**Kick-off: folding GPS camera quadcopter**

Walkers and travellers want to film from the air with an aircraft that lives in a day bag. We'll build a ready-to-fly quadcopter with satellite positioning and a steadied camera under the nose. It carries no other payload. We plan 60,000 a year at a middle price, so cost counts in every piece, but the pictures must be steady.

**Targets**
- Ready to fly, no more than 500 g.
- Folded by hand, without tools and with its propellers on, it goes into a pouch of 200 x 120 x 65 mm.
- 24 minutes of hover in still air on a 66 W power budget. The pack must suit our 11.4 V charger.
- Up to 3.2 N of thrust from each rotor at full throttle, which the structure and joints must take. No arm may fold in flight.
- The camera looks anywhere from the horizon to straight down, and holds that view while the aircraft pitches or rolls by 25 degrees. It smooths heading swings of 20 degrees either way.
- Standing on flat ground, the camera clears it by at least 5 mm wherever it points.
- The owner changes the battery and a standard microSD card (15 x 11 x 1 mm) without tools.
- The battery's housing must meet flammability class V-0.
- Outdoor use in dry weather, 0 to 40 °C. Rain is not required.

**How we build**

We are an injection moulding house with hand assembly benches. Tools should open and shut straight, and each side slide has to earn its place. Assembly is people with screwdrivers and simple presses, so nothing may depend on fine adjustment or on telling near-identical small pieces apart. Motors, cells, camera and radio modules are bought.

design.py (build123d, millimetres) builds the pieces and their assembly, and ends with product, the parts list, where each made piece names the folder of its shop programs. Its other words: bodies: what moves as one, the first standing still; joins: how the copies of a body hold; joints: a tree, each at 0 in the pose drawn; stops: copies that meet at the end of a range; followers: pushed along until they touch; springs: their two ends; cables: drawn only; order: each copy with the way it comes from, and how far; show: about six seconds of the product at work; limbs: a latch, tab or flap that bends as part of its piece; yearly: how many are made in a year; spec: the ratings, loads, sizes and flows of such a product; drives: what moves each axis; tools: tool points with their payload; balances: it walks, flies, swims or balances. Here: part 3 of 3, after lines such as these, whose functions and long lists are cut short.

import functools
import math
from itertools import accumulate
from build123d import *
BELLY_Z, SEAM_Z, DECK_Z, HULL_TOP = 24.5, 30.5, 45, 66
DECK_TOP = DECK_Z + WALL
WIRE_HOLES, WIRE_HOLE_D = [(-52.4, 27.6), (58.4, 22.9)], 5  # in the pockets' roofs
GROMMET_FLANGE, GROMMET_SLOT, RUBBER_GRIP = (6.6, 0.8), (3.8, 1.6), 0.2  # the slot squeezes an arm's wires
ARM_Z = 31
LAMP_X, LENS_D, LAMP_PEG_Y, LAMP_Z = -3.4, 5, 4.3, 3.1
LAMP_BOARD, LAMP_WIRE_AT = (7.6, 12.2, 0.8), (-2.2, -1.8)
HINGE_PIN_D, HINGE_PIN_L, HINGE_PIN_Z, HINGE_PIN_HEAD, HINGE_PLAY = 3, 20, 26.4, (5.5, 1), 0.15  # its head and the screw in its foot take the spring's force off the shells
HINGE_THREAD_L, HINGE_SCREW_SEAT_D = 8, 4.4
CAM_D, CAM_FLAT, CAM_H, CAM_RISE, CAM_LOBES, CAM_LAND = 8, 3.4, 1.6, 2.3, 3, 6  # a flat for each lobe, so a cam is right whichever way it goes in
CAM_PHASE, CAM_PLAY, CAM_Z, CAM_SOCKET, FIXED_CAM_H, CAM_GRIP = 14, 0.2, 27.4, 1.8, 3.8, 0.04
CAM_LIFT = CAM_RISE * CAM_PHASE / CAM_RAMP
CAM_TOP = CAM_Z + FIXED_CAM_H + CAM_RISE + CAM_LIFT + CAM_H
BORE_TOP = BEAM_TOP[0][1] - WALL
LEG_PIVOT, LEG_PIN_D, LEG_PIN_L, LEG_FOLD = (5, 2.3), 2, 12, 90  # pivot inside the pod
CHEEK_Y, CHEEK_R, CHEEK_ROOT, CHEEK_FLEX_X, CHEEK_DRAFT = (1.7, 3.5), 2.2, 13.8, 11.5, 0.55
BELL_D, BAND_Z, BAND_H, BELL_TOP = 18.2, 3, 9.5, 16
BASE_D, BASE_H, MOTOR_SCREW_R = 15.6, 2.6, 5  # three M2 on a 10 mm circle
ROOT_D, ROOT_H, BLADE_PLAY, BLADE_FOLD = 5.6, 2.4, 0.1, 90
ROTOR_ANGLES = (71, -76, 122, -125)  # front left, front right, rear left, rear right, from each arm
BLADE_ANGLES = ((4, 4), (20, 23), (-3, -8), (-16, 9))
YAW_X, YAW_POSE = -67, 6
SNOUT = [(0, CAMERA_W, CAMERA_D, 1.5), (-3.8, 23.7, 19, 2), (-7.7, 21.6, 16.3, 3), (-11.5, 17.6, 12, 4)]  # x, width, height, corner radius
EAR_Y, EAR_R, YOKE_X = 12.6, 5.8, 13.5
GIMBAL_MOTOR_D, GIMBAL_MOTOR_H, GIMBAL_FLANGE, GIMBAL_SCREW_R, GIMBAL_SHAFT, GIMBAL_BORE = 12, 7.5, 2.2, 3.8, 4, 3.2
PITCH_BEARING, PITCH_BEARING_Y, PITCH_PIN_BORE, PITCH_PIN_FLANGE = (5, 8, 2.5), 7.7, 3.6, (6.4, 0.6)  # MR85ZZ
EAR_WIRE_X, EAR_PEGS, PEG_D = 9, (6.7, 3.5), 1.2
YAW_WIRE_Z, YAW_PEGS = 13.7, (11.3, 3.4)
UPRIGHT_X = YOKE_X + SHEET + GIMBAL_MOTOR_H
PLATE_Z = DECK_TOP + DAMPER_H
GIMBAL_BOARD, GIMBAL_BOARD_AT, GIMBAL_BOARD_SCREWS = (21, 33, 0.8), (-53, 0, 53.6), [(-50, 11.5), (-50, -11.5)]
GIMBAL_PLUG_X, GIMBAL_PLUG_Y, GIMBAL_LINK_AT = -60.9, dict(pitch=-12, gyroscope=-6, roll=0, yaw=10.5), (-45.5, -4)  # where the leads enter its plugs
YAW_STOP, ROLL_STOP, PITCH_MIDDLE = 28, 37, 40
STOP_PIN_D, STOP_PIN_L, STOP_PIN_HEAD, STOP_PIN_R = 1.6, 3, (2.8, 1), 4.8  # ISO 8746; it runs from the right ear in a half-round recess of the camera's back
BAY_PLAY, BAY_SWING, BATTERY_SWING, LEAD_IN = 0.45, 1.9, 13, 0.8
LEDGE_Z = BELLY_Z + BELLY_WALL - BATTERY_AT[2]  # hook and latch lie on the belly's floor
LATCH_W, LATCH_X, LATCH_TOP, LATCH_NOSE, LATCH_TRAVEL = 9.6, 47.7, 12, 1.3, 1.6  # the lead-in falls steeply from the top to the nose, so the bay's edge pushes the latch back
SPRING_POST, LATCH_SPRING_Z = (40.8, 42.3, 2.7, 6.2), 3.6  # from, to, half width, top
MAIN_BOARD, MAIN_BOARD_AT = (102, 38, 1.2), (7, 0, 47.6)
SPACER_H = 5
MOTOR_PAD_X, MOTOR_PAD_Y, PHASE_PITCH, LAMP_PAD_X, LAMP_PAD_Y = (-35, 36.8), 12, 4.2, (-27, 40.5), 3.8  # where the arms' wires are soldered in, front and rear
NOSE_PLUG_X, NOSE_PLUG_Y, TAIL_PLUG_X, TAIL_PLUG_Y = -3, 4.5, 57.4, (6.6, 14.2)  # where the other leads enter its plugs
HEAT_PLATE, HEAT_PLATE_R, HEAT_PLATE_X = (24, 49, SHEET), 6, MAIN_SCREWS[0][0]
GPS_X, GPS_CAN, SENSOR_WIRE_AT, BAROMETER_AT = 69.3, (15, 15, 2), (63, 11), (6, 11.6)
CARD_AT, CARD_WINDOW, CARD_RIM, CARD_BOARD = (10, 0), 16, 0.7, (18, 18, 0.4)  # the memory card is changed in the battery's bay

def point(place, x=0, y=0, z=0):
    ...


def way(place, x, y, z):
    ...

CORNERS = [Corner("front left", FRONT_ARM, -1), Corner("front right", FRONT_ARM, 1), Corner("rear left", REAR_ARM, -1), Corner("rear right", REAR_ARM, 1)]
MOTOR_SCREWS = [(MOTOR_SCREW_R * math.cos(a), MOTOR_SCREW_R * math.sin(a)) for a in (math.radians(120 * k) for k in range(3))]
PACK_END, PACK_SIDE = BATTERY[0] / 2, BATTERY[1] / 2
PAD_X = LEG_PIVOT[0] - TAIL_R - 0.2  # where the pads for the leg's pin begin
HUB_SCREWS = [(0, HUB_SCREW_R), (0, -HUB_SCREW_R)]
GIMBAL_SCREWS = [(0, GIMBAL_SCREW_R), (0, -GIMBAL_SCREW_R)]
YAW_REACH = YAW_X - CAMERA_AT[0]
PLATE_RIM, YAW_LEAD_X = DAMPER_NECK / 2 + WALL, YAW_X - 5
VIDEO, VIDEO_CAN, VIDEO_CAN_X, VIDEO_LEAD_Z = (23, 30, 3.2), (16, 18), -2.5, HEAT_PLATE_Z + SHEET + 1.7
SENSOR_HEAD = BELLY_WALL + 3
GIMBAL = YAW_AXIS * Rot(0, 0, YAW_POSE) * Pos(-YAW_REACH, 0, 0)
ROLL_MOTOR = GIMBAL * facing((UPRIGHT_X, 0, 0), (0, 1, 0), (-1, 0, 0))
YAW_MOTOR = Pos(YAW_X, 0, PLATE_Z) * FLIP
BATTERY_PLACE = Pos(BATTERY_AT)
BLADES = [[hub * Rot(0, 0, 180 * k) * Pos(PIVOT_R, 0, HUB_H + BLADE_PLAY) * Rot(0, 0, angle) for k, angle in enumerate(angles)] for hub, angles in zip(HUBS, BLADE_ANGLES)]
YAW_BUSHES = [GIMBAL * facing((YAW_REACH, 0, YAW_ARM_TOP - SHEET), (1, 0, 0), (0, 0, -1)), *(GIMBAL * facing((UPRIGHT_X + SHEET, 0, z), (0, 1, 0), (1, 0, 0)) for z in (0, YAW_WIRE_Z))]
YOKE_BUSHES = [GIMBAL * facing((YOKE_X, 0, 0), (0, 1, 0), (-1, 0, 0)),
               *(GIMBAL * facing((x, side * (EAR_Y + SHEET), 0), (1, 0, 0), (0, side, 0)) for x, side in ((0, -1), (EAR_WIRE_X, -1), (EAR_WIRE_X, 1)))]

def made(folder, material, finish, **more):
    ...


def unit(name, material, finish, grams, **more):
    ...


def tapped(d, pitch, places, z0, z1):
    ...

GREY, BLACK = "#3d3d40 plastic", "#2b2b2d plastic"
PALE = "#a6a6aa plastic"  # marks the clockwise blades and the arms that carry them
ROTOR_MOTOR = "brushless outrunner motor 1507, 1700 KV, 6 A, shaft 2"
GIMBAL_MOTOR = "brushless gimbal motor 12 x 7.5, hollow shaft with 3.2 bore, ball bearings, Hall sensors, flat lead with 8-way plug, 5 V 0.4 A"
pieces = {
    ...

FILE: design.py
    "Lamp board": made("lamp_board", "FR4", "white plastic"),
    "Hinge cam": made("hinge_cam", "acetal (POM)", "white plastic"),
    "Fixed cam": made("fixed_cam", "acetal (POM)", "black plastic"),
    "Hinge spring": made("hinge_spring", "spring steel", "zinc steel"),
    "Leg": made("leg", "PA6-GF30", GREY),
    "Leg cap": made("leg_cap", "PC-ABS", GREY),
    "Hub": made("hub", "PA6-GF30", BLACK),
    "Hub cap": made("hub_cap", "PA6-GF30", GREY),
    "CW blade": made("cw_blade", "PA6-GF30", PALE),
    "CCW blade": made("ccw_blade", "PA6-GF30", GREY),
    "Blade rivet": made("blade_rivet", "stainless steel 304", "stainless steel", set=True),
    "Damper": made("damper", "silicone", "light grey rubber"),
    "Gimbal plate": made("gimbal_plate", "PC", BLACK),
    "Gimbal board": made("gimbal_board", "FR4", "green plastic"),
    "Yaw arm": made("yaw_arm", "aluminium 5052-H32", "black anodised"),
    "Roll yoke": made("roll_yoke", "aluminium 5052-H32", "black anodised"),
    "Yaw arm cap": made("yaw_arm_cap", "PC-ABS", GREY),
    "Yoke cap": made("yoke_cap", "PC-ABS", GREY),
    "Pitch pin": made("pitch_pin", "brass C360", "brass"),
    "Camera front": made("camera_front", "PC-ABS", GREY),
    "Camera back": made("camera_back", "PC-ABS", GREY),
    "Main board": made("main_board", "FR4", "green plastic"),
    "Heat plate": made("heat_plate", "aluminium 5052-H32", "black anodised"),
    "Battery case": made("battery_case", "PC-ABS V0", BLACK),
    "Battery lid": made("battery_lid", "PC-ABS V0", BLACK),
    "Battery latch": made("battery_latch", "PA6 V0", GREY),
    "Latch spring": made("latch_spring", "stainless steel 304", "stainless steel"),
    "Battery keypad": made("battery_keypad", "silicone V0", "light grey rubber"),
    "Battery board": made("battery_board", "FR4", "green plastic"),
    "Motor base": unit(ROTOR_MOTOR, "aluminium", "black anodised", 1.3, threads=tapped(2, 0.4, MOTOR_SCREWS, 0, BASE_H)),
    "Motor windings": unit(ROTOR_MOTOR, "copper on silicon steel", "copper", 7.5),
    "Motor bearing": unit(ROTOR_MOTOR, "bearing steel", "steel", 0.2),
    "Motor magnet ring": unit(ROTOR_MOTOR, "steel and neodymium", "#d8d8da paint", 4.5),
    "Motor bell": unit(ROTOR_MOTOR, "aluminium and steel", "black anodised", 1.8, threads=tapped(1.6, 0.35, HUB_SCREWS, BELL_TOP, BAND_Z + BAND_H + 0.5)),
    "Gimbal stator": unit(GIMBAL_MOTOR, "aluminium and copper", "black anodised", 1.8, threads=tapped(1.6, 0.35, GIMBAL_SCREWS, 0, GIMBAL_FLANGE)),
    "Gimbal rotor": unit(GIMBAL_MOTOR, "steel and neodymium", "black anodised", 1.7, threads=tapped(1.6, 0.35, GIMBAL_SCREWS, GIMBAL_MOTOR_H, GIMBAL_MOTOR_H - GIMBAL_FLANGE)),
    "Pitch bearing inner ring": unit("ball bearing MR85ZZ 5 x 8 x 2.5", "bearing steel", "steel", 0.15),
    "Pitch bearing outer ring": unit("ball bearing MR85ZZ 5 x 8 x 2.5", "bearing steel", "steel", 0.2),
    "Camera module": unit("camera module 1080p with M7 lens and gyroscope, a plugged lead for each, 3.3 V 0.4 W", "glass and FR4", "black plastic", 2),
    "Camera window": unit("coated cover glass 14 x 8.8 x 0.5", "glass", "clear", 0.17),
    "Video module": unit("video encoder and 5 GHz Wi-Fi module, 5 V 2 W", "FR4 and tinplate", "tin", 5),
    "Gap pad": unit("thermal gap pad 16 x 18 x 4, 5 W/m K, soft", "silicone", "light grey rubber", 2.4),
    "Heat spreader": unit("graphite heat spreader foil 106 x 40 x 0.2, self-adhesive", "graphite", "black plastic", 1.2),
    "Card socket": unit("hinged microSD socket on a flexible extension lead", "LCP and stainless steel", "stainless steel", 0.6),
    "Barometer foam": unit("open-cell foam pad 4 x 5 x 3, self-adhesive", "foam", "black plastic", 0.01),
    "Lead bush": unit("silicone cable bush for a 3.6 mm hole, bore 3, 1 mm panel", "silicone", "black rubber", 0.01),
    "Stop pin": unit("grooved pin 1.6 x 3, round head, steel, ISO 8746", "mild steel", "zinc steel", 0.076),
    "GPS module": unit("GPS receiver module, 18 mm patch, 3.3 V 0.1 W", "ceramic and FR4", "#c9b59a plastic", 7),
    "Compass": unit("three-axis compass module 12 x 3.6, self-adhesive, 3.3 V 1 mA", "FR4", "black plastic", 0.1),
    "Ultrasonic sensor": unit("ultrasonic height sensor module 40 kHz, 3.3 V 0.05 W", "aluminium and FR4", "black anodised", 1.8),
    "Flow sensor": unit("optical flow sensor module, 3.3 V 0.05 W", "glass and FR4", "black plastic", 1),
    "Antenna": unit("printed dipole antenna 5 GHz, self-adhesive", "polyimide and copper", "black plastic", 0.1),
    "Cell": unit("lithium polymer pouch cell 723384, 3.8 V 2.4 Ah, 15 C", "lithium polymer", "aluminium", 45),
    "Cell pad": unit("soft foam strip 70 x 4 x 3, self-adhesive", "foam", "black plastic", 0.03),
    "Bay pad": unit("urethane foam pad 5 x 20 x 0.9, self-adhesive", "foam", "black plastic", 0.03),
    "Thermistor": unit("film thermistor NTC 10k, 25 x 3.6 x 0.5", "polyimide and copper", "#c98a2b plastic", 0.05),
    "Battery plug": unit("blade battery connector, 4 poles, 25 A, male", "PA9T and copper", "black plastic", 0.8),
    "Battery socket": unit("blade battery connector, 4 poles, 25 A, female, sprung contacts", "PA9T and copper", "black plastic", 1.2),
    "Spacer": unit(f"round spacer M2 x {SPACER_H}, bore 2.2, outside 4, nylon", "PA6", "white plastic", 0.05),
    "Hinge pin": unit(f"binding post M2, barrel {HINGE_PIN_D} x {HINGE_PIN_L}, knurled under its slotted head", "stainless steel 303", "stainless steel", 1.1, threads=tapped(2, 0.4, [(0, 0)], 0, HINGE_THREAD_L)),
    "Leg pin": unit(f"hinge pin {LEG_PIN_D} x {LEG_PIN_L}, knurled at one end", "stainless steel 303", "stainless steel", 0.3),
    **{name: {"bought": size, "finish": "blackened steel"} for name, size in {
        "Shell screw": "TAPPING 1.7x6", "Long shell screw": "TAPPING 1.7x12", "Short screw": "TAPPING 1.4x4",
        "Motor screw": "ISO7045 M2x4 with locking patch",
        "Gimbal screw": "ISO7045 M1.6x3 with locking patch", "Hub screw": "ISO4762 M1.6x3 with locking patch"}.items()},
}


def copies(piece, *numbers):
    return [f"{piece}-{n}" for n in numbers]


def put(*names, come=(0, 0, 1), travel=30, **more):
    return {"put": list(names), "from": list(come), "travel": travel, **more}


def cable(d, finish, *points):
    """points: (body, place), or (body, place, direction) where the direction isn't that of the neighbours."""
    spots = [Vector(p[1]) for p in points]
    legs = [(b - a).normalized() for a, b in zip(spots, spots[1:])]
    ways = [(a + b).normalized() for a, b in zip(legs[:1] + legs, legs + legs[-1:])]
    return {"d": d, "finish": finish, "through": [[p[0], list(p[1]), list(p[2]) if len(p) > 2 else [round(v, 3) for v in w]] for p, w in zip(points, ways)]}


def strands(d, finishes, pads, *points):
    """Single wires that lie side by side along one way; each leaves it for its own pad at the end."""
    reach, across, wires = 0.52 * d / math.sin(math.pi / len(pads)), Vector(0, 0, 1), [[] for _ in pads]
    for body, place, heading in cable(d, "", *points)["through"]:
        heading = Vector(heading).normalized()
        across = (across - heading * across.dot(heading)).normalized()
        for k, wire in enumerate(wires):
            spot = Vector(place) + across.rotate(Axis((0, 0, 0), heading), 360 * k / len(pads)) * reach
            wire.append((body, [round(v, 2) for v in spot], [round(v, 3) for v in heading]))
    return [cable(d, finish, *wire, pad) for finish, wire, pad in zip(finishes, wires, pads)]


bodies = {"frame": []}
joins, joints, limbs, stops, followers, springs, drives, cables, arm_steps, propeller_steps = ([] for _ in range(10))
BELOW = (0, 0, -1)
PHASE_WIRES, PLUG_Z = ["black plastic", "#5a1a1a plastic", "#1a2a5a plastic"], MAIN_BOARD_AT[2] + MAIN_BOARD[2] + 0.9

for n, c in enumerate(CORNERS, 1):
    arm_copy, pair = f"{c.name.capitalize()} arm-1", (2 * n - 1, 2 * n)
    blades = copies("CW blade" if c.hand > 0 else "CCW blade", *((1, 2) if c.end < 0 else (3, 4)))
    arm_body, leg_body, rotor_body, cam_body = (f"{c.name} {what}" for what in ("arm", "leg", "rotor", "cam"))
    motor_screws, strip = copies("Motor screw", *range(3 * n - 2, 3 * n + 1)), [["Antenna-1"], ["Antenna-2"], ["Compass-1"], []][n - 1]
    motor_up, leg_screw, cams = way(c.motor, 0, 0, 1), f"Short screw-{n + 10}", [f"Hinge cam-{n}", f"Fixed cam-{n}"]
    cover_screws = copies("Short screw", 2 * n + 1, 2 * n + 2)
    fixed_part = [f"Motor base-{n}", f"Motor windings-{n}", *copies("Motor bearing", *pair)]
    bodies[arm_body] = [arm_copy, *fixed_part, *motor_screws, *cover_screws, *(f"{p}-{n}" for p in ("Arm cover", "Lamp lens", "Lamp board", "Hinge spring", "Leg pin"))]
    bodies[cam_body] = [f"Hinge cam-{n}"]
    bodies[leg_body] = [f"Leg-{n}", f"Leg cap-{n}", leg_screw, *strip]
    bodies[rotor_body] = [*(f"{p}-{n}" for p in ("Motor bell", "Motor magnet ring", "Hub", "Hub cap")), *copies("Hub screw", *pair), *copies("Blade rivet", *pair)]
    joins += [[f"Lamp lens-{n}", f"Arm cover-{n}", "glue"], [f"Lamp board-{n}", f"Arm cover-{n}", "glue"], [f"Leg pin-{n}", arm_copy, "press"], [f"Wire grommet-{n}", "Body-1", "press"],
              [f"Hinge pin-{n}", "Body-1", "press"], [f"Fixed cam-{n}", "Belly cover-1", "press"], *([p, f"Leg-{n}", "glue"] for p in strip), *([r, f"Hub-{n}", "stake"] for r in copies("Blade rivet", *pair))]
    stowed = {rotor_body: -c.hand * (90 - ROTOR_ANGLES[n - 1]) % 360,  # the hub across the arm, its blades laid along it
              **{f"{c.name} blade {k + 1}": turn - BLADE_ANGLES[n - 1][k] for k, turn in enumerate((BLADE_FOLD - 5, 5 - BLADE_FOLD))}}
    joints += [
        {"name": arm_body, "type": "hinge", "on": "frame", "moves": arm_body, "at": [*c.hinge, ARM_Z], "axis": [0, 0, c.hand], "range": [0, c.fold],
         "holds_by": cams, "after": {leg_body: LEG_FOLD, **stowed}, "lifted": True},
        {"name": cam_body, "type": "slide", "on": arm_body, "moves": cam_body, "at": [*c.hinge, CAM_TOP], "axis": [0, 0, 1], "range": [-CAM_LIFT, CAM_RISE - CAM_LIFT + CAM_PLAY]},
        {"name": leg_body, "type": "hinge", "on": arm_body, "moves": leg_body, "at": c.at(LEG_PIVOT[0], 0, LEG_PIVOT[1]), "axis": way(c.frame, 0, 1, 0), "range": [0, LEG_FOLD],
         "holds_by": [f"Leg-{n}", arm_copy], "lifted": True},
        {"name": rotor_body, "type": "hinge", "on": arm_body, "moves": rotor_body, "at": point(c.motor), "axis": [-c.hand * v for v in motor_up]}]
    for k, (blade, place) in enumerate(zip(blades, BLADES[n - 1])):
        name, drawn = f"{c.name} blade {k + 1}", BLADE_ANGLES[n - 1][k]
        bodies[name] = [blade]
        joints.append({"name": name, "type": "hinge", "on": rotor_body, "moves": name, "at": point(place), "axis": motor_up, "range": [-BLADE_FOLD - drawn, BLADE_FOLD - drawn], "holds_by": "load"})
    stops += [{"joint": arm_body, "at": at, "between": [arm_copy, "Body-1"]} for at in (0, c.fold)]
    stops += [{"joint": leg_body, "at": at, "between": [f"Leg-{n}", arm_copy]} for at in (0, LEG_FOLD)]
    followers.append({"joint": cam_body, "between": cams, "toward": -1})
    for side, name in ((-1, f"{leg_body} cheek 1"), (1, f"{leg_body} cheek 2")):
        low, high = sorted(side * y for y in (CHEEK_Y[0] - 0.05, CHEEK_Y[1] + 0.02))
        limbs.append({"name": name, "of": f"Leg-{n}", "box": [[PAD_X, low, LEG_PIVOT[1] - CHEEK_R - 0.2], [CHEEK_FLEX_X, high, LEG_PIVOT[1] + CHEEK_R + 0.2]],
                      "at": point(c.frame, CHEEK_FLEX_X, side * sum(CHEEK_Y) / 2, LEG_PIVOT[1]), "axis": [0, 0, side], "range": [0, 3]})
        followers.append({"joint": name, "between": [name, arm_copy], "toward": -1})
    springs.append({"copy": f"Hinge spring-{n}", "from": [cam_body, [*c.hinge, CAM_TOP]], "to": [arm_body, [*c.hinge, ARM_Z + BORE_TOP]]})
    drives.append({"joint": rotor_body, "by": [f"Motor base-{n}", f"Motor bell-{n}"], "rated": 0.02, "peak": 0.033, "speed": 102000, "brake": False})  # 5.6 mN m an ampere; hover takes 11 mN m at 11,000 rpm
    arm_steps += [
        {"group": f"{c.name} lamp", "steps": [put(f"Arm cover-{n}"), put(f"Lamp lens-{n}", travel=10), put(f"Lamp board-{n}", travel=10)]},
        {"group": leg_body, "steps": [put(f"Leg-{n}"), *(put(p, come=c.way(-1, 0, 0), travel=15) for p in (*strip, f"Leg cap-{n}", leg_screw))]},
        {"group": arm_body, "steps": [
            put(arm_copy), put(*fixed_part, f"Motor magnet ring-{n}", f"Motor bell-{n}", come=motor_up), put(*motor_screws, come=[-v for v in motor_up]),
            put(f"@{c.name} lamp", come=BELOW), put(*cover_screws, come=BELOW), put(f"@{leg_body}", come=c.way(1, 0, 0)), put(f"Leg pin-{n}", come=c.way(0, 1, 0))]},
        put(f"@{arm_body}", come=BELOW, travel=45), *(put(f"{p}-{n}", come=BELOW) for p in ("Hinge spring", "Hinge cam"))]
    propeller_steps += [
        {"group": f"{c.name} propeller", "steps": [put(f"Hub-{n}"), *(put(*p, come=motor_up, travel=15) for p in (blades, [f"Hub cap-{n}"], copies("Blade rivet", *pair)))]},
        put(f"@{c.name} propeller", come=motor_up), put(*copies("Hub screw", *pair), come=motor_up)]

    def on_arm(*rows):
        return [(arm_body, c.at(*r[:3]), *([c.way(*r[3:])] if r[3:] else [])) for r in rows]

    def on_frame(*rows):
        return [("frame", (r[0], c.side * r[1], r[2]), *([(r[3], c.side * r[4], r[5])] if r[3:] else [])) for r in rows]

    pad_x, lamp_x, board_top = MOTOR_PAD_X[c.end > 0], LAMP_PAD_X[c.end > 0], MAIN_BOARD_AT[2] + MAIN_BOARD[2]
    through_grommet = [(*WIRE_HOLES[c.end > 0], z, 0, 0, 1) for z in (DECK_Z - 0.2, DECK_TOP + GROMMET_FLANGE[1] - 0.2)]
    if c.end < 0:
        inboard = [(-54.4, 36.4, 40.8), (-52.5, 31.6, 40.9, 0.1, -1, 0.05), *through_grommet, (-49.2, 25, 50.8, 0.75, -0.65, 0.1), (-45, 19, 51.4), (-41.5, 14, 51.6)]
    else:
        inboard = [(57.4, 33, 40.6), (57.6, 26.6, 40.6, 0.1, -1, 0), *through_grommet, (55, 21.4, 49.8, -1, -0.3, 0.2), (49.5, 18.6, 50.8), (44, 14.6, 51.4)]

    def beside(dx):
        return [(x + dx, *rest) for x, *rest in inboard]

    cables += strands(0.8, PHASE_WIRES, on_frame(*((pad_x, MOTOR_PAD_Y + k * PHASE_PITCH, board_top + 0.3, -c.end * 0.6, 0, -0.8) for k in (0, -1, 1))),
                      *on_arm((-6, 0, 12.9, -0.2, 0, -1), (-7, 0, 9.8), (-12, 1.4, 7.6), (-19, 2.53, 7.2, -1, 0, 0), (-33, 2.53, 8.4, -1, 0, 0.15), (-38, 2.4, 9.6), (-43, 4.7, 10)), *on_frame(*inboard))
    lamp_way = [*beside(-1.3)[:-2], (-45.2, 20.4, 49.9)] if c.end < 0 else beside(-1.3)[:-1]  # in front they dip under the phase wires, clear of the screw's tower
    far_side = [(-19, -2.5, 5.5, -1, 0, 0), (-33, -2.5, 7, -1, 0, 0.2), (-37.6, 0, 8.2), (-40, 4.6, 9.3)]
    cables += strands(0.5, ["dark grey plastic", "black plastic"], on_frame(*((lamp_x + x, LAMP_PAD_Y, board_top + 0.2) for x in (-0.9, 0.9))),
                      *on_arm((LAMP_X + LAMP_WIRE_AT[0], 0, LAMP_Z + LAMP_BOARD[2] + 0.4), (-12, -1, 5), *far_side), *on_frame(*lamp_way, (lamp_x + 5 * c.end, 7.4, 51.6)))
    if strip:
        to_video = [(-47, 24.8, 52.2), (-43.5, 21.8, 54.8), (-38, 19, VIDEO_LEAD_Z), (-35, VIDEO[1] / 2, VIDEO_LEAD_Z, 0, -1, 0)]
        to_plug = [(61.4, 19.6, 49.4), (61, 15.4, PLUG_Z), (TAIL_PLUG_X, TAIL_PLUG_Y[1], PLUG_Z, -1, 0, 0)]
        cables.append(cable(0.8, "grey plastic", (leg_body, c.at(12.6, 0, -3 if c.end < 0 else -6), (0, 0, 1)), (leg_body, c.at(12.2, 0, 1.6)),
                            *on_arm((8.4, 0, 4.1), (2, 0, 5.6), *((x, y, z + 1, *w) for x, y, z, *w in far_side)), *on_frame(*beside(1.3)[:4], *(to_video if c.end < 0 else to_plug))))

# The gimbal: yaw, roll and pitch, each on its own direct-drive motor
bodies["yaw"] = ["Yaw arm-1", "Yaw arm cap-1", "Gimbal rotor-1", "Gimbal stator-2", *copies("Gimbal screw", 3, 4, 7, 8), *copies("Lead bush", 1, 2, 3)]
bodies["roll"] = ["Roll yoke-1", *copies("Yoke cap", 1, 2), "Gimbal rotor-2", "Gimbal stator-3", "Pitch pin-1", "Stop pin-1", "Pitch bearing inner ring-1",
                  *copies("Gimbal screw", 5, 6, 9, 10), *copies("Lead bush", 4, 5, 6, 7)]
bodies["pitch"] = [*(f"Camera {p}-1" for p in ("front", "back", "module", "window")), "Gimbal rotor-3", "Pitch bearing outer ring-1", *copies("Short screw", 19, 20)]
AFT, AHEAD, RIGHT, LEFT = (way(GIMBAL, *v) for v in ((1, 0, 0), (-1, 0, 0), (0, 1, 0), (0, -1, 0)))
pitch_half = 90 - math.degrees(math.asin(STOP_PIN_D / 2 / STOP_PIN_R))
gimbal_axes = [("yaw", "frame", point(YAW_MOTOR), [0, 0, 1], -YAW_POSE, YAW_STOP, ["Yaw arm-1", "Gimbal plate-1"]),
               ("roll", "yaw", point(ROLL_MOTOR), AFT, 0, ROLL_STOP, ["Roll yoke-1", "Yaw arm cap-1"]),
               ("pitch", "roll", point(GIMBAL), LEFT, PITCH_MIDDLE, int(pitch_half), ["Camera front-1", "Stop pin-1"])]
for name, on, at, axis, middle, half, pair in gimbal_axes:
    joints.append({"name": name, "type": "hinge", "on": on, "moves": name, "at": at, "axis": axis, "range": [middle - half, middle + half]})
    stops += [{"joint": name, "at": middle + end * half, "between": pair} for end in (-1, 1)]
drives += [{"joint": name, "by": [f"Gimbal stator-{n}", f"Gimbal rotor-{n}"], "rated": 0.003, "peak": 0.005, "speed": 100, "brake": False} for n, name in enumerate(("yaw", "roll", "pitch"), 1)]
joins += [["Yaw arm cap-1", "Yaw arm-1", "glue"], *([cap, "Roll yoke-1", "glue"] for cap in copies("Yoke cap", 1, 2)),  # on their pegs, with a soft glue that peels
          *([f"Lead bush-{n}", "Yaw arm-1" if n <= len(YAW_BUSHES) else "Roll yoke-1", "press"] for n in range(1, len(YAW_BUSHES + YOKE_BUSHES) + 1)), ["Stop pin-1", "Roll yoke-1", "press"],
          ["Pitch pin-1", "Roll yoke-1", "glue"], ["Pitch bearing inner ring-1", "Pitch pin-1", "glue"], ["Pitch bearing outer ring-1", "Camera back-1", "glue"],
          ["Gimbal rotor-3", "Camera back-1", "glue"], ["Camera module-1", "Camera front-1", "glue"], ["Camera window-1", "Camera front-1", "glue"],
          *([d, other, "snap"] for d in copies("Damper", 1, 2, 3, 4) for other in ("Body-1", "Gimbal plate-1"))]

# The battery: a hook and a sprung latch lie on the belly's floor. Unlatched, it swings down about the hook and is drawn out aft
HOOK_AT = point(BATTERY_PLACE, -PACK_END - BAY_PLAY, 0, LEDGE_Z)
PACK_OUT = way(Rot(0, BATTERY_SWING, 0), 1, 0, 0)
bodies["battery"] = [*(f"Battery {p}-1" for p in ("case", "lid", "board", "socket", "keypad")), *copies("Cell", 1, 2, 3), *copies("Cell pad", 1, 2), "Thermistor-1", "Latch spring-1"]
bodies["latch"] = ["Battery latch-1"]
joints += [{"name": "battery", "type": "turn-slide", "on": "frame", "moves": "battery", "at": HOOK_AT, "axis": PACK_OUT, "about": [0, 1, 0], "range": {"turn": [0, BATTERY_SWING], "slide": [0, 100]},
            "comes_out": True, "lifted": True, "holds_by": ["Battery latch-1", "Belly cover-1"], "after": {"latch": LATCH_TRAVEL, "battery.turn": BATTERY_SWING}},
           {"name": "latch", "type": "slide", "on": "battery", "moves": "latch", "at": point(BATTERY_PLACE, LATCH_X, 0, LATCH_SPRING_Z), "axis": [-1, 0, 0], "range": [0, LATCH_TRAVEL]}]
stops += [{"joint": "latch", "at": at, "between": ["Battery latch-1", "Battery case-1"]} for at in (0, LATCH_TRAVEL)]
springs.append({"copy": "Latch spring-1", "from": ["battery", point(BATTERY_PLACE, SPRING_POST[1], 0, LATCH_SPRING_Z)], "to": ["latch", point(BATTERY_PLACE, LATCH_X, 0, LATCH_SPRING_Z)]})
joins += [["Battery lid-1", "Battery case-1", "weld"], ["Battery socket-1", "Battery board-1", "solder"], ["Battery keypad-1", "Battery case-1", "press"],
          ["Cell-1", "Battery case-1", "glue"], ["Cell-2", "Cell-1", "glue"], ["Cell-3", "Cell-2", "glue"], *([cell, "Battery board-1", "solder"] for cell in copies("Cell", 1, 2, 3)),
          *([p, "Cell-3", "glue"] for p in (*copies("Cell pad", 1, 2), "Thermistor-1")), ["Thermistor-1", "Battery board-1", "solder"], *([p, "Body-1", "glue"] for p in copies("Bay pad", 1, 2)),
          ["Gap pad-1", "Video module-1", "glue"], ["Heat spreader-1", "Top cover-1", "glue"],
          ["Battery plug-1", "Main board-1", "solder"], ["Video module-1", "Heat plate-1", "glue"], ["GPS module-1", "Body-1", "glue"],
          ["Ultrasonic sensor-1", "Belly cover-1", "glue"], ["Flow sensor-1", "Belly cover-1", "glue"], ["Card socket-1", "Body-1", "glue"], ["Barometer foam-1", "Main board-1", "glue"]]


def on_gimbal(body, *rows):
    return [(body, point(GIMBAL, *r[:3]), way(GIMBAL, *r[3:])) for r in rows]


def round_the_ear(side, z=0):
    """From the pitch axis, under the yoke's cap and along its back, into the roll motor's hollow shaft."""
    rows = [(0, 12.8, 0, 1, 0), (3.4, 16, 1, 0, 0), (5.6, 16, 1, 0, 0), (EAR_WIRE_X + 0.2, 13, 0.35, -1, 0), (11.2, 7.5, 0, -1, 0), (11.2, 3.6, 0, -1, 0), (14.4, 0.5, 1, 0, 0)]
    return on_gimbal("roll", *((x, side * y, z, u, side * v, w) for x, y, u, v, w in rows))


def up_the_yaw_arm(y, x=0):
    """Out of the roll motor, under the yaw arm's cap, and up through the yaw motor's hollow shaft."""
    rows = [(21.9, y, -x, 1, 0, 0), (25.2 + x, y, 3.3, 0, 0, 1), (25.2 + x, y, YAW_WIRE_Z - 3.3, 0, 0, 1), (21.9, y, YAW_WIRE_Z + x, -1, 0, 0), (YAW_REACH + 4, y, YAW_WIRE_Z + x, -1, 0, 0),
            (YAW_REACH + x, y, YAW_WIRE_Z + 4.2, 0, 0, 1)]
    return [*on_gimbal("yaw", *rows), ("frame", (YAW_X + x, y, PLATE_Z + 0.8), (0, 0, 1))]


def inside(*rows):
    return [("frame", r[:3], *([r[3:]] if r[3:] else [])) for r in rows]


# Supply. The pack gives 11.4 V (13.05 V full), 5.8 A in hover and up to 24 A, through a 30 A fuse and the blade connector, which mates one way round only.
#   Its board watches each cell and, by a film on the top cell, their temperature; its switches, worked by the key, cut the whole aircraft off, and a charger too.
#   11.4 V, 24 A peak: four sensorless three-phase bridges (12 A) on the main board, each to its rotor motor (2.2 A in hover, 6 A peak) by three AWG 26 wires in FEP, a colour for each phase.
#     Each bridge has a gate driver that never turns both switches of a phase on, whatever its controller does in reset.
#   5 V, 2 A, stepped down on the main board: gimbal board, video module, and the four lamps, each by a pair of wires.
#   3.3 V, 0.15 A, on the main board: flight controller, gyroscope, barometer, and by a lead each the GPS receiver, the compass in the rear left leg, the ultrasonic and the flow sensor.
#   Gimbal board: three bridges at 5 V, 0.4 A; its own 3.3 V feeds its controller, the Hall sensors, whose signals share each motor's lead, and the camera's gyroscope, which it reads by a lead of its own.
#   Video module: takes the leads of the camera, the card socket and both antennas, and passes the pilot's commands on by its serial link.
#   There are no brakes and no stop button: a stick command disarms the drivers.
#   The leads of the gimbal's motors and gyroscope are flexible circuits 2 wide, the camera's is a bundle of micro-coax; each is threaded through the shafts with its plug end on.
#   These and the leads of the card socket and the sensors are each drawn as one strand
GIMBAL_PLUG_Z, FLEX, FLEX_T = GIMBAL_BOARD_AT[2] + GIMBAL_BOARD[2] + 0.9, "#c98a2b plastic", 0.15
LINK_WIRES = ["red plastic", "black plastic", "white plastic", "yellow plastic"]


def link_pads(y):
    return inside(*((NOSE_PLUG_X - 1, y + across, PLUG_Z, 1, 0, 0) for across in (0.6, -0.6, -1.8, 1.8)))


def to_gimbal_plug(name):
    y = GIMBAL_PLUG_Y[name]
    return inside((YAW_X + 0.4, 0.6 * y, GIMBAL_PLUG_Z - 0.5), (GIMBAL_PLUG_X - 1.6, y, GIMBAL_PLUG_Z, 1, 0, 0))


def off_the_camera(z):
    return on_gimbal("pitch", (-0.8, 4.7, z, 0, 1, 0), (0, PITCH_BEARING_Y - 0.3, z, 0, 1, 0))


cables += [
    cable(1.1, "black rubber", *off_the_camera(0), *round_the_ear(1), *up_the_yaw_arm(0.5),
          *inside((-66.4, 3.4, 55), (-62, 5.2, 56.8, 1, 0, 0), (-52, 5.2, 56.8, 1, 0, 0), (HEAT_PLATE_X - VIDEO[0] / 2, 4, VIDEO_LEAD_Z, 1, 0, 0))),
    cable(FLEX_T, FLEX, *off_the_camera(0.8), *round_the_ear(1, 0.8), *up_the_yaw_arm(-0.4, -0.5), *to_gimbal_plug("gyroscope")),
    cable(FLEX_T, FLEX, *on_gimbal("roll", (0, 1 - EAR_Y, 0, 0, -1, 0)), *round_the_ear(-1), *up_the_yaw_arm(-0.7), *to_gimbal_plug("pitch")),
    cable(FLEX_T, FLEX, *on_gimbal("yaw", (UPRIGHT_X - 1, -0.4, -0.5, 1, 0, 0)), *up_the_yaw_arm(-0.4, 0.5), *to_gimbal_plug("roll")),
    cable(FLEX_T, FLEX, *inside((YAW_LEAD_X, 0, PLATE_Z, 0, 0, 1), (-71, 3, 53.6)), *to_gimbal_plug("yaw")),
    *strands(0.5, LINK_WIRES, link_pads(-NOSE_PLUG_Y), *inside((*GIMBAL_LINK_AT, GIMBAL_PLUG_Z + 0.2, 1, 0, 0), (-41.3, -4, 53.9, 0.3, 0, -1), (-38, -4, 52.3, 1, 0, 0), (-20, -4, 52.3, 1, 0, 0), (-11, -4, 51.6))),
    *strands(0.5, LINK_WIRES, link_pads(NOSE_PLUG_Y), *inside((HEAT_PLATE_X + VIDEO[0] / 2, NOSE_PLUG_Y, VIDEO_LEAD_Z, 1, 0, 0), (-10.6, NOSE_PLUG_Y, 53))),
    cable(0.3, FLEX, *inside((CARD_AT[0], CARD_BOARD[1] / 2, DECK_TOP + CARD_RIM + 0.2, 0, 1, 0), (CARD_AT[0], 18.6, 47, 0, 1, 0), (CARD_AT[0], 20.6, 49, 0, 0, 1), (6.6, 18.4, 52),
                                          (-4, 14.5, 53.6), (-12, 11, 55.8), (HEAT_PLATE_X + VIDEO[0] / 2, 10, VIDEO_LEAD_Z, -1, 0, 0))),
    cable(1, "black rubber", *inside((GPS_X + 2, 9.2, 43.6, 0, 1, 0), (69.6, 13, 45.4), (64, 14.2, 48.8), (TAIL_PLUG_X, TAIL_PLUG_Y[1], PLUG_Z, -1, 0, 0))),
    *(cable(0.8, "black rubber", *inside((SENSOR_WIRE_AT[0], side * 9.5, BELLY_Z + SENSOR_HEAD + 4, 0, 0, 1), (SENSOR_WIRE_AT[0], side * SENSOR_WIRE_AT[1], 41, 0, 0, 1), (62.2, side * 10.6, 47.2),
                                         (60.2, side * 8, 49.4), (TAIL_PLUG_X, side * TAIL_PLUG_Y[0], PLUG_Z, -1, 0, 0))) for side in (-1, 1)),
]

aircraft_steps = [
    put("Body-1"), put(*copies("Wire grommet", 1, 2, 3, 4)), put("Card socket-1"), put(*copies("Bay pad", 1, 2), come=BELOW), put(*copies("Hinge pin", 1, 2, 3, 4)),
    *arm_steps,
    {"group": "belly", "steps": [put("Belly cover-1"), put(*copies("Fixed cam", 1, 2, 3, 4)), put("Ultrasonic sensor-1", "Flow sensor-1")]},
    put("@belly", come=BELOW), put(*copies("Shell screw", *range(1, 7)), come=BELOW), put(*copies("Motor screw", 13, 14, 15, 16), come=BELOW),
    put(*copies("Damper", 1, 2, 3, 4)), put("Gimbal plate-1"),
    {"group": "camera", "steps": [
        put("Camera front-1"), put("Camera window-1", come=AHEAD), put("Camera module-1", come=AFT), put("Gimbal stator-3", "Gimbal rotor-3", come=AFT),
        put("Pitch bearing inner ring-1", "Pitch bearing outer ring-1", come=AFT), put("Camera back-1", come=AFT), put(*copies("Short screw", 19, 20), come=AFT)]},
    {"group": "yoke", "steps": [put("Roll yoke-1"), put("Lead bush-4", come=AHEAD), put(*copies("Lead bush", 5, 6), come=LEFT), put("Lead bush-7", come=RIGHT)]},
    {"group": "gimbal", "steps": [
        put("Yaw arm-1"), put("Lead bush-1", come=BELOW, travel=8), put(*copies("Lead bush", 2, 3), come=AFT), put("Gimbal stator-1", "Gimbal rotor-1"), put(*copies("Gimbal screw", 7, 8), come=BELOW, travel=8),
        put("Gimbal stator-2", "Gimbal rotor-2", come=AHEAD), put(*copies("Gimbal screw", 3, 4), come=AFT), put("@yoke", come=AHEAD), put(*copies("Gimbal screw", 9, 10), come=AHEAD),
        put("@camera", come=AHEAD), put(*copies("Gimbal screw", 5, 6), come=LEFT), put("Pitch pin-1", come=RIGHT), put("Stop pin-1", come=RIGHT),
        put("Yoke cap-1", come=LEFT), put("Yoke cap-2", come=RIGHT), put("Yaw arm cap-1", come=AFT)]},
    put("@gimbal", come=BELOW, travel=45), put(*copies("Gimbal screw", 1, 2)),
    {"group": "main board", "steps": [put("Main board-1"), put("Battery plug-1", come=BELOW), put("Barometer foam-1")]},
    put("@main board"), put(*copies("Short screw", 17, 18)), put("Gimbal board-1"), put(*copies("Short screw", 15, 16)),
    put(*copies("Spacer", 1, 2)), put("Heat plate-1"), put(*copies("Long shell screw", 1, 2)), put("Video module-1"), put("Gap pad-1"), put("GPS module-1"),
    {"group": "cover", "steps": [put("Top cover-1"), put("Heat spreader-1", come=BELOW)]},
    put("@cover"), put(*copies("Shell screw", 7, 8), come=BELOW, travel=45), put(*copies("Short screw", 1, 2), come=BELOW),
    *propeller_steps,
]
order = [
    {"group": "aircraft", "steps": aircraft_steps},
    {"group": "cells", "steps": [put("Cell-1"), put("Cell-2"), put("Cell-3"), put("Battery board-1", come=(1, 0, 0)), put("Battery socket-1", come=(1, 0, 0)),
                                 put("Thermistor-1", *copies("Cell pad", 1, 2))]},
    put("Battery case-1"), put("Battery keypad-1"), put("Battery latch-1"), put("Latch spring-1"), put("@cells"), put("Battery lid-1"),
    put("@aircraft", come=[-v for v in PACK_OUT], travel=120, turn={"at": HOOK_AT, "axis": [0, -1, 0], "angle": BATTERY_SWING},
        aside={"Battery latch-1": [-LATCH_TRAVEL, 0, 0]}),  # the pack goes in last; the bay's edge pushes its latch back
]


def spin(turns):
    return {f"{c.name} rotor": 360 * turns for c in CORNERS}


product = {
    "name": "Folding GPS camera quadcopter",
    "yearly": 60000,
    "pieces": pieces,
    "bodies": bodies,
    "joins": joins,
    "joints": joints,
    "limbs": limbs,
    "stops": stops,
    "followers": followers,
    "springs": springs,
    "drives": drives,
    "tools": [{"on": "Camera front-1", "at": point(GIMBAL, SNOUT[-1][0]), "payload_kg": 0}],  # it carries nothing but its camera
    "balances": True,
    "cables": cables,
    "order": order,
    "show": [{"move": {**spin(2), "yaw": 18, "pitch": 30}, "seconds": 1.5, "steady": True},
             {"move": {**spin(5), "yaw": -28, "roll": 25, "pitch": 10}, "seconds": 1.5, "steady": True},
             {"move": {**spin(8), "yaw": -YAW_POSE, "roll": -25, "pitch": 45}, "seconds": 1.5, "steady": True},
             {"move": {**spin(11), "roll": 0, "pitch": 90}, "seconds": 1.5, "steady": True}],
    "spec": {"grams": 437, "volts": 11.4, "watts": 66, "run_hours": 0.4,
             "loads": [{"on": f"Motor base-{n}", "newtons": 3.2, "way": way(c.motor, 0, 0, 1)} for n, c in enumerate(CORNERS, 1) if c.side < 0]},  # a rotor's thrust on a full pack
}
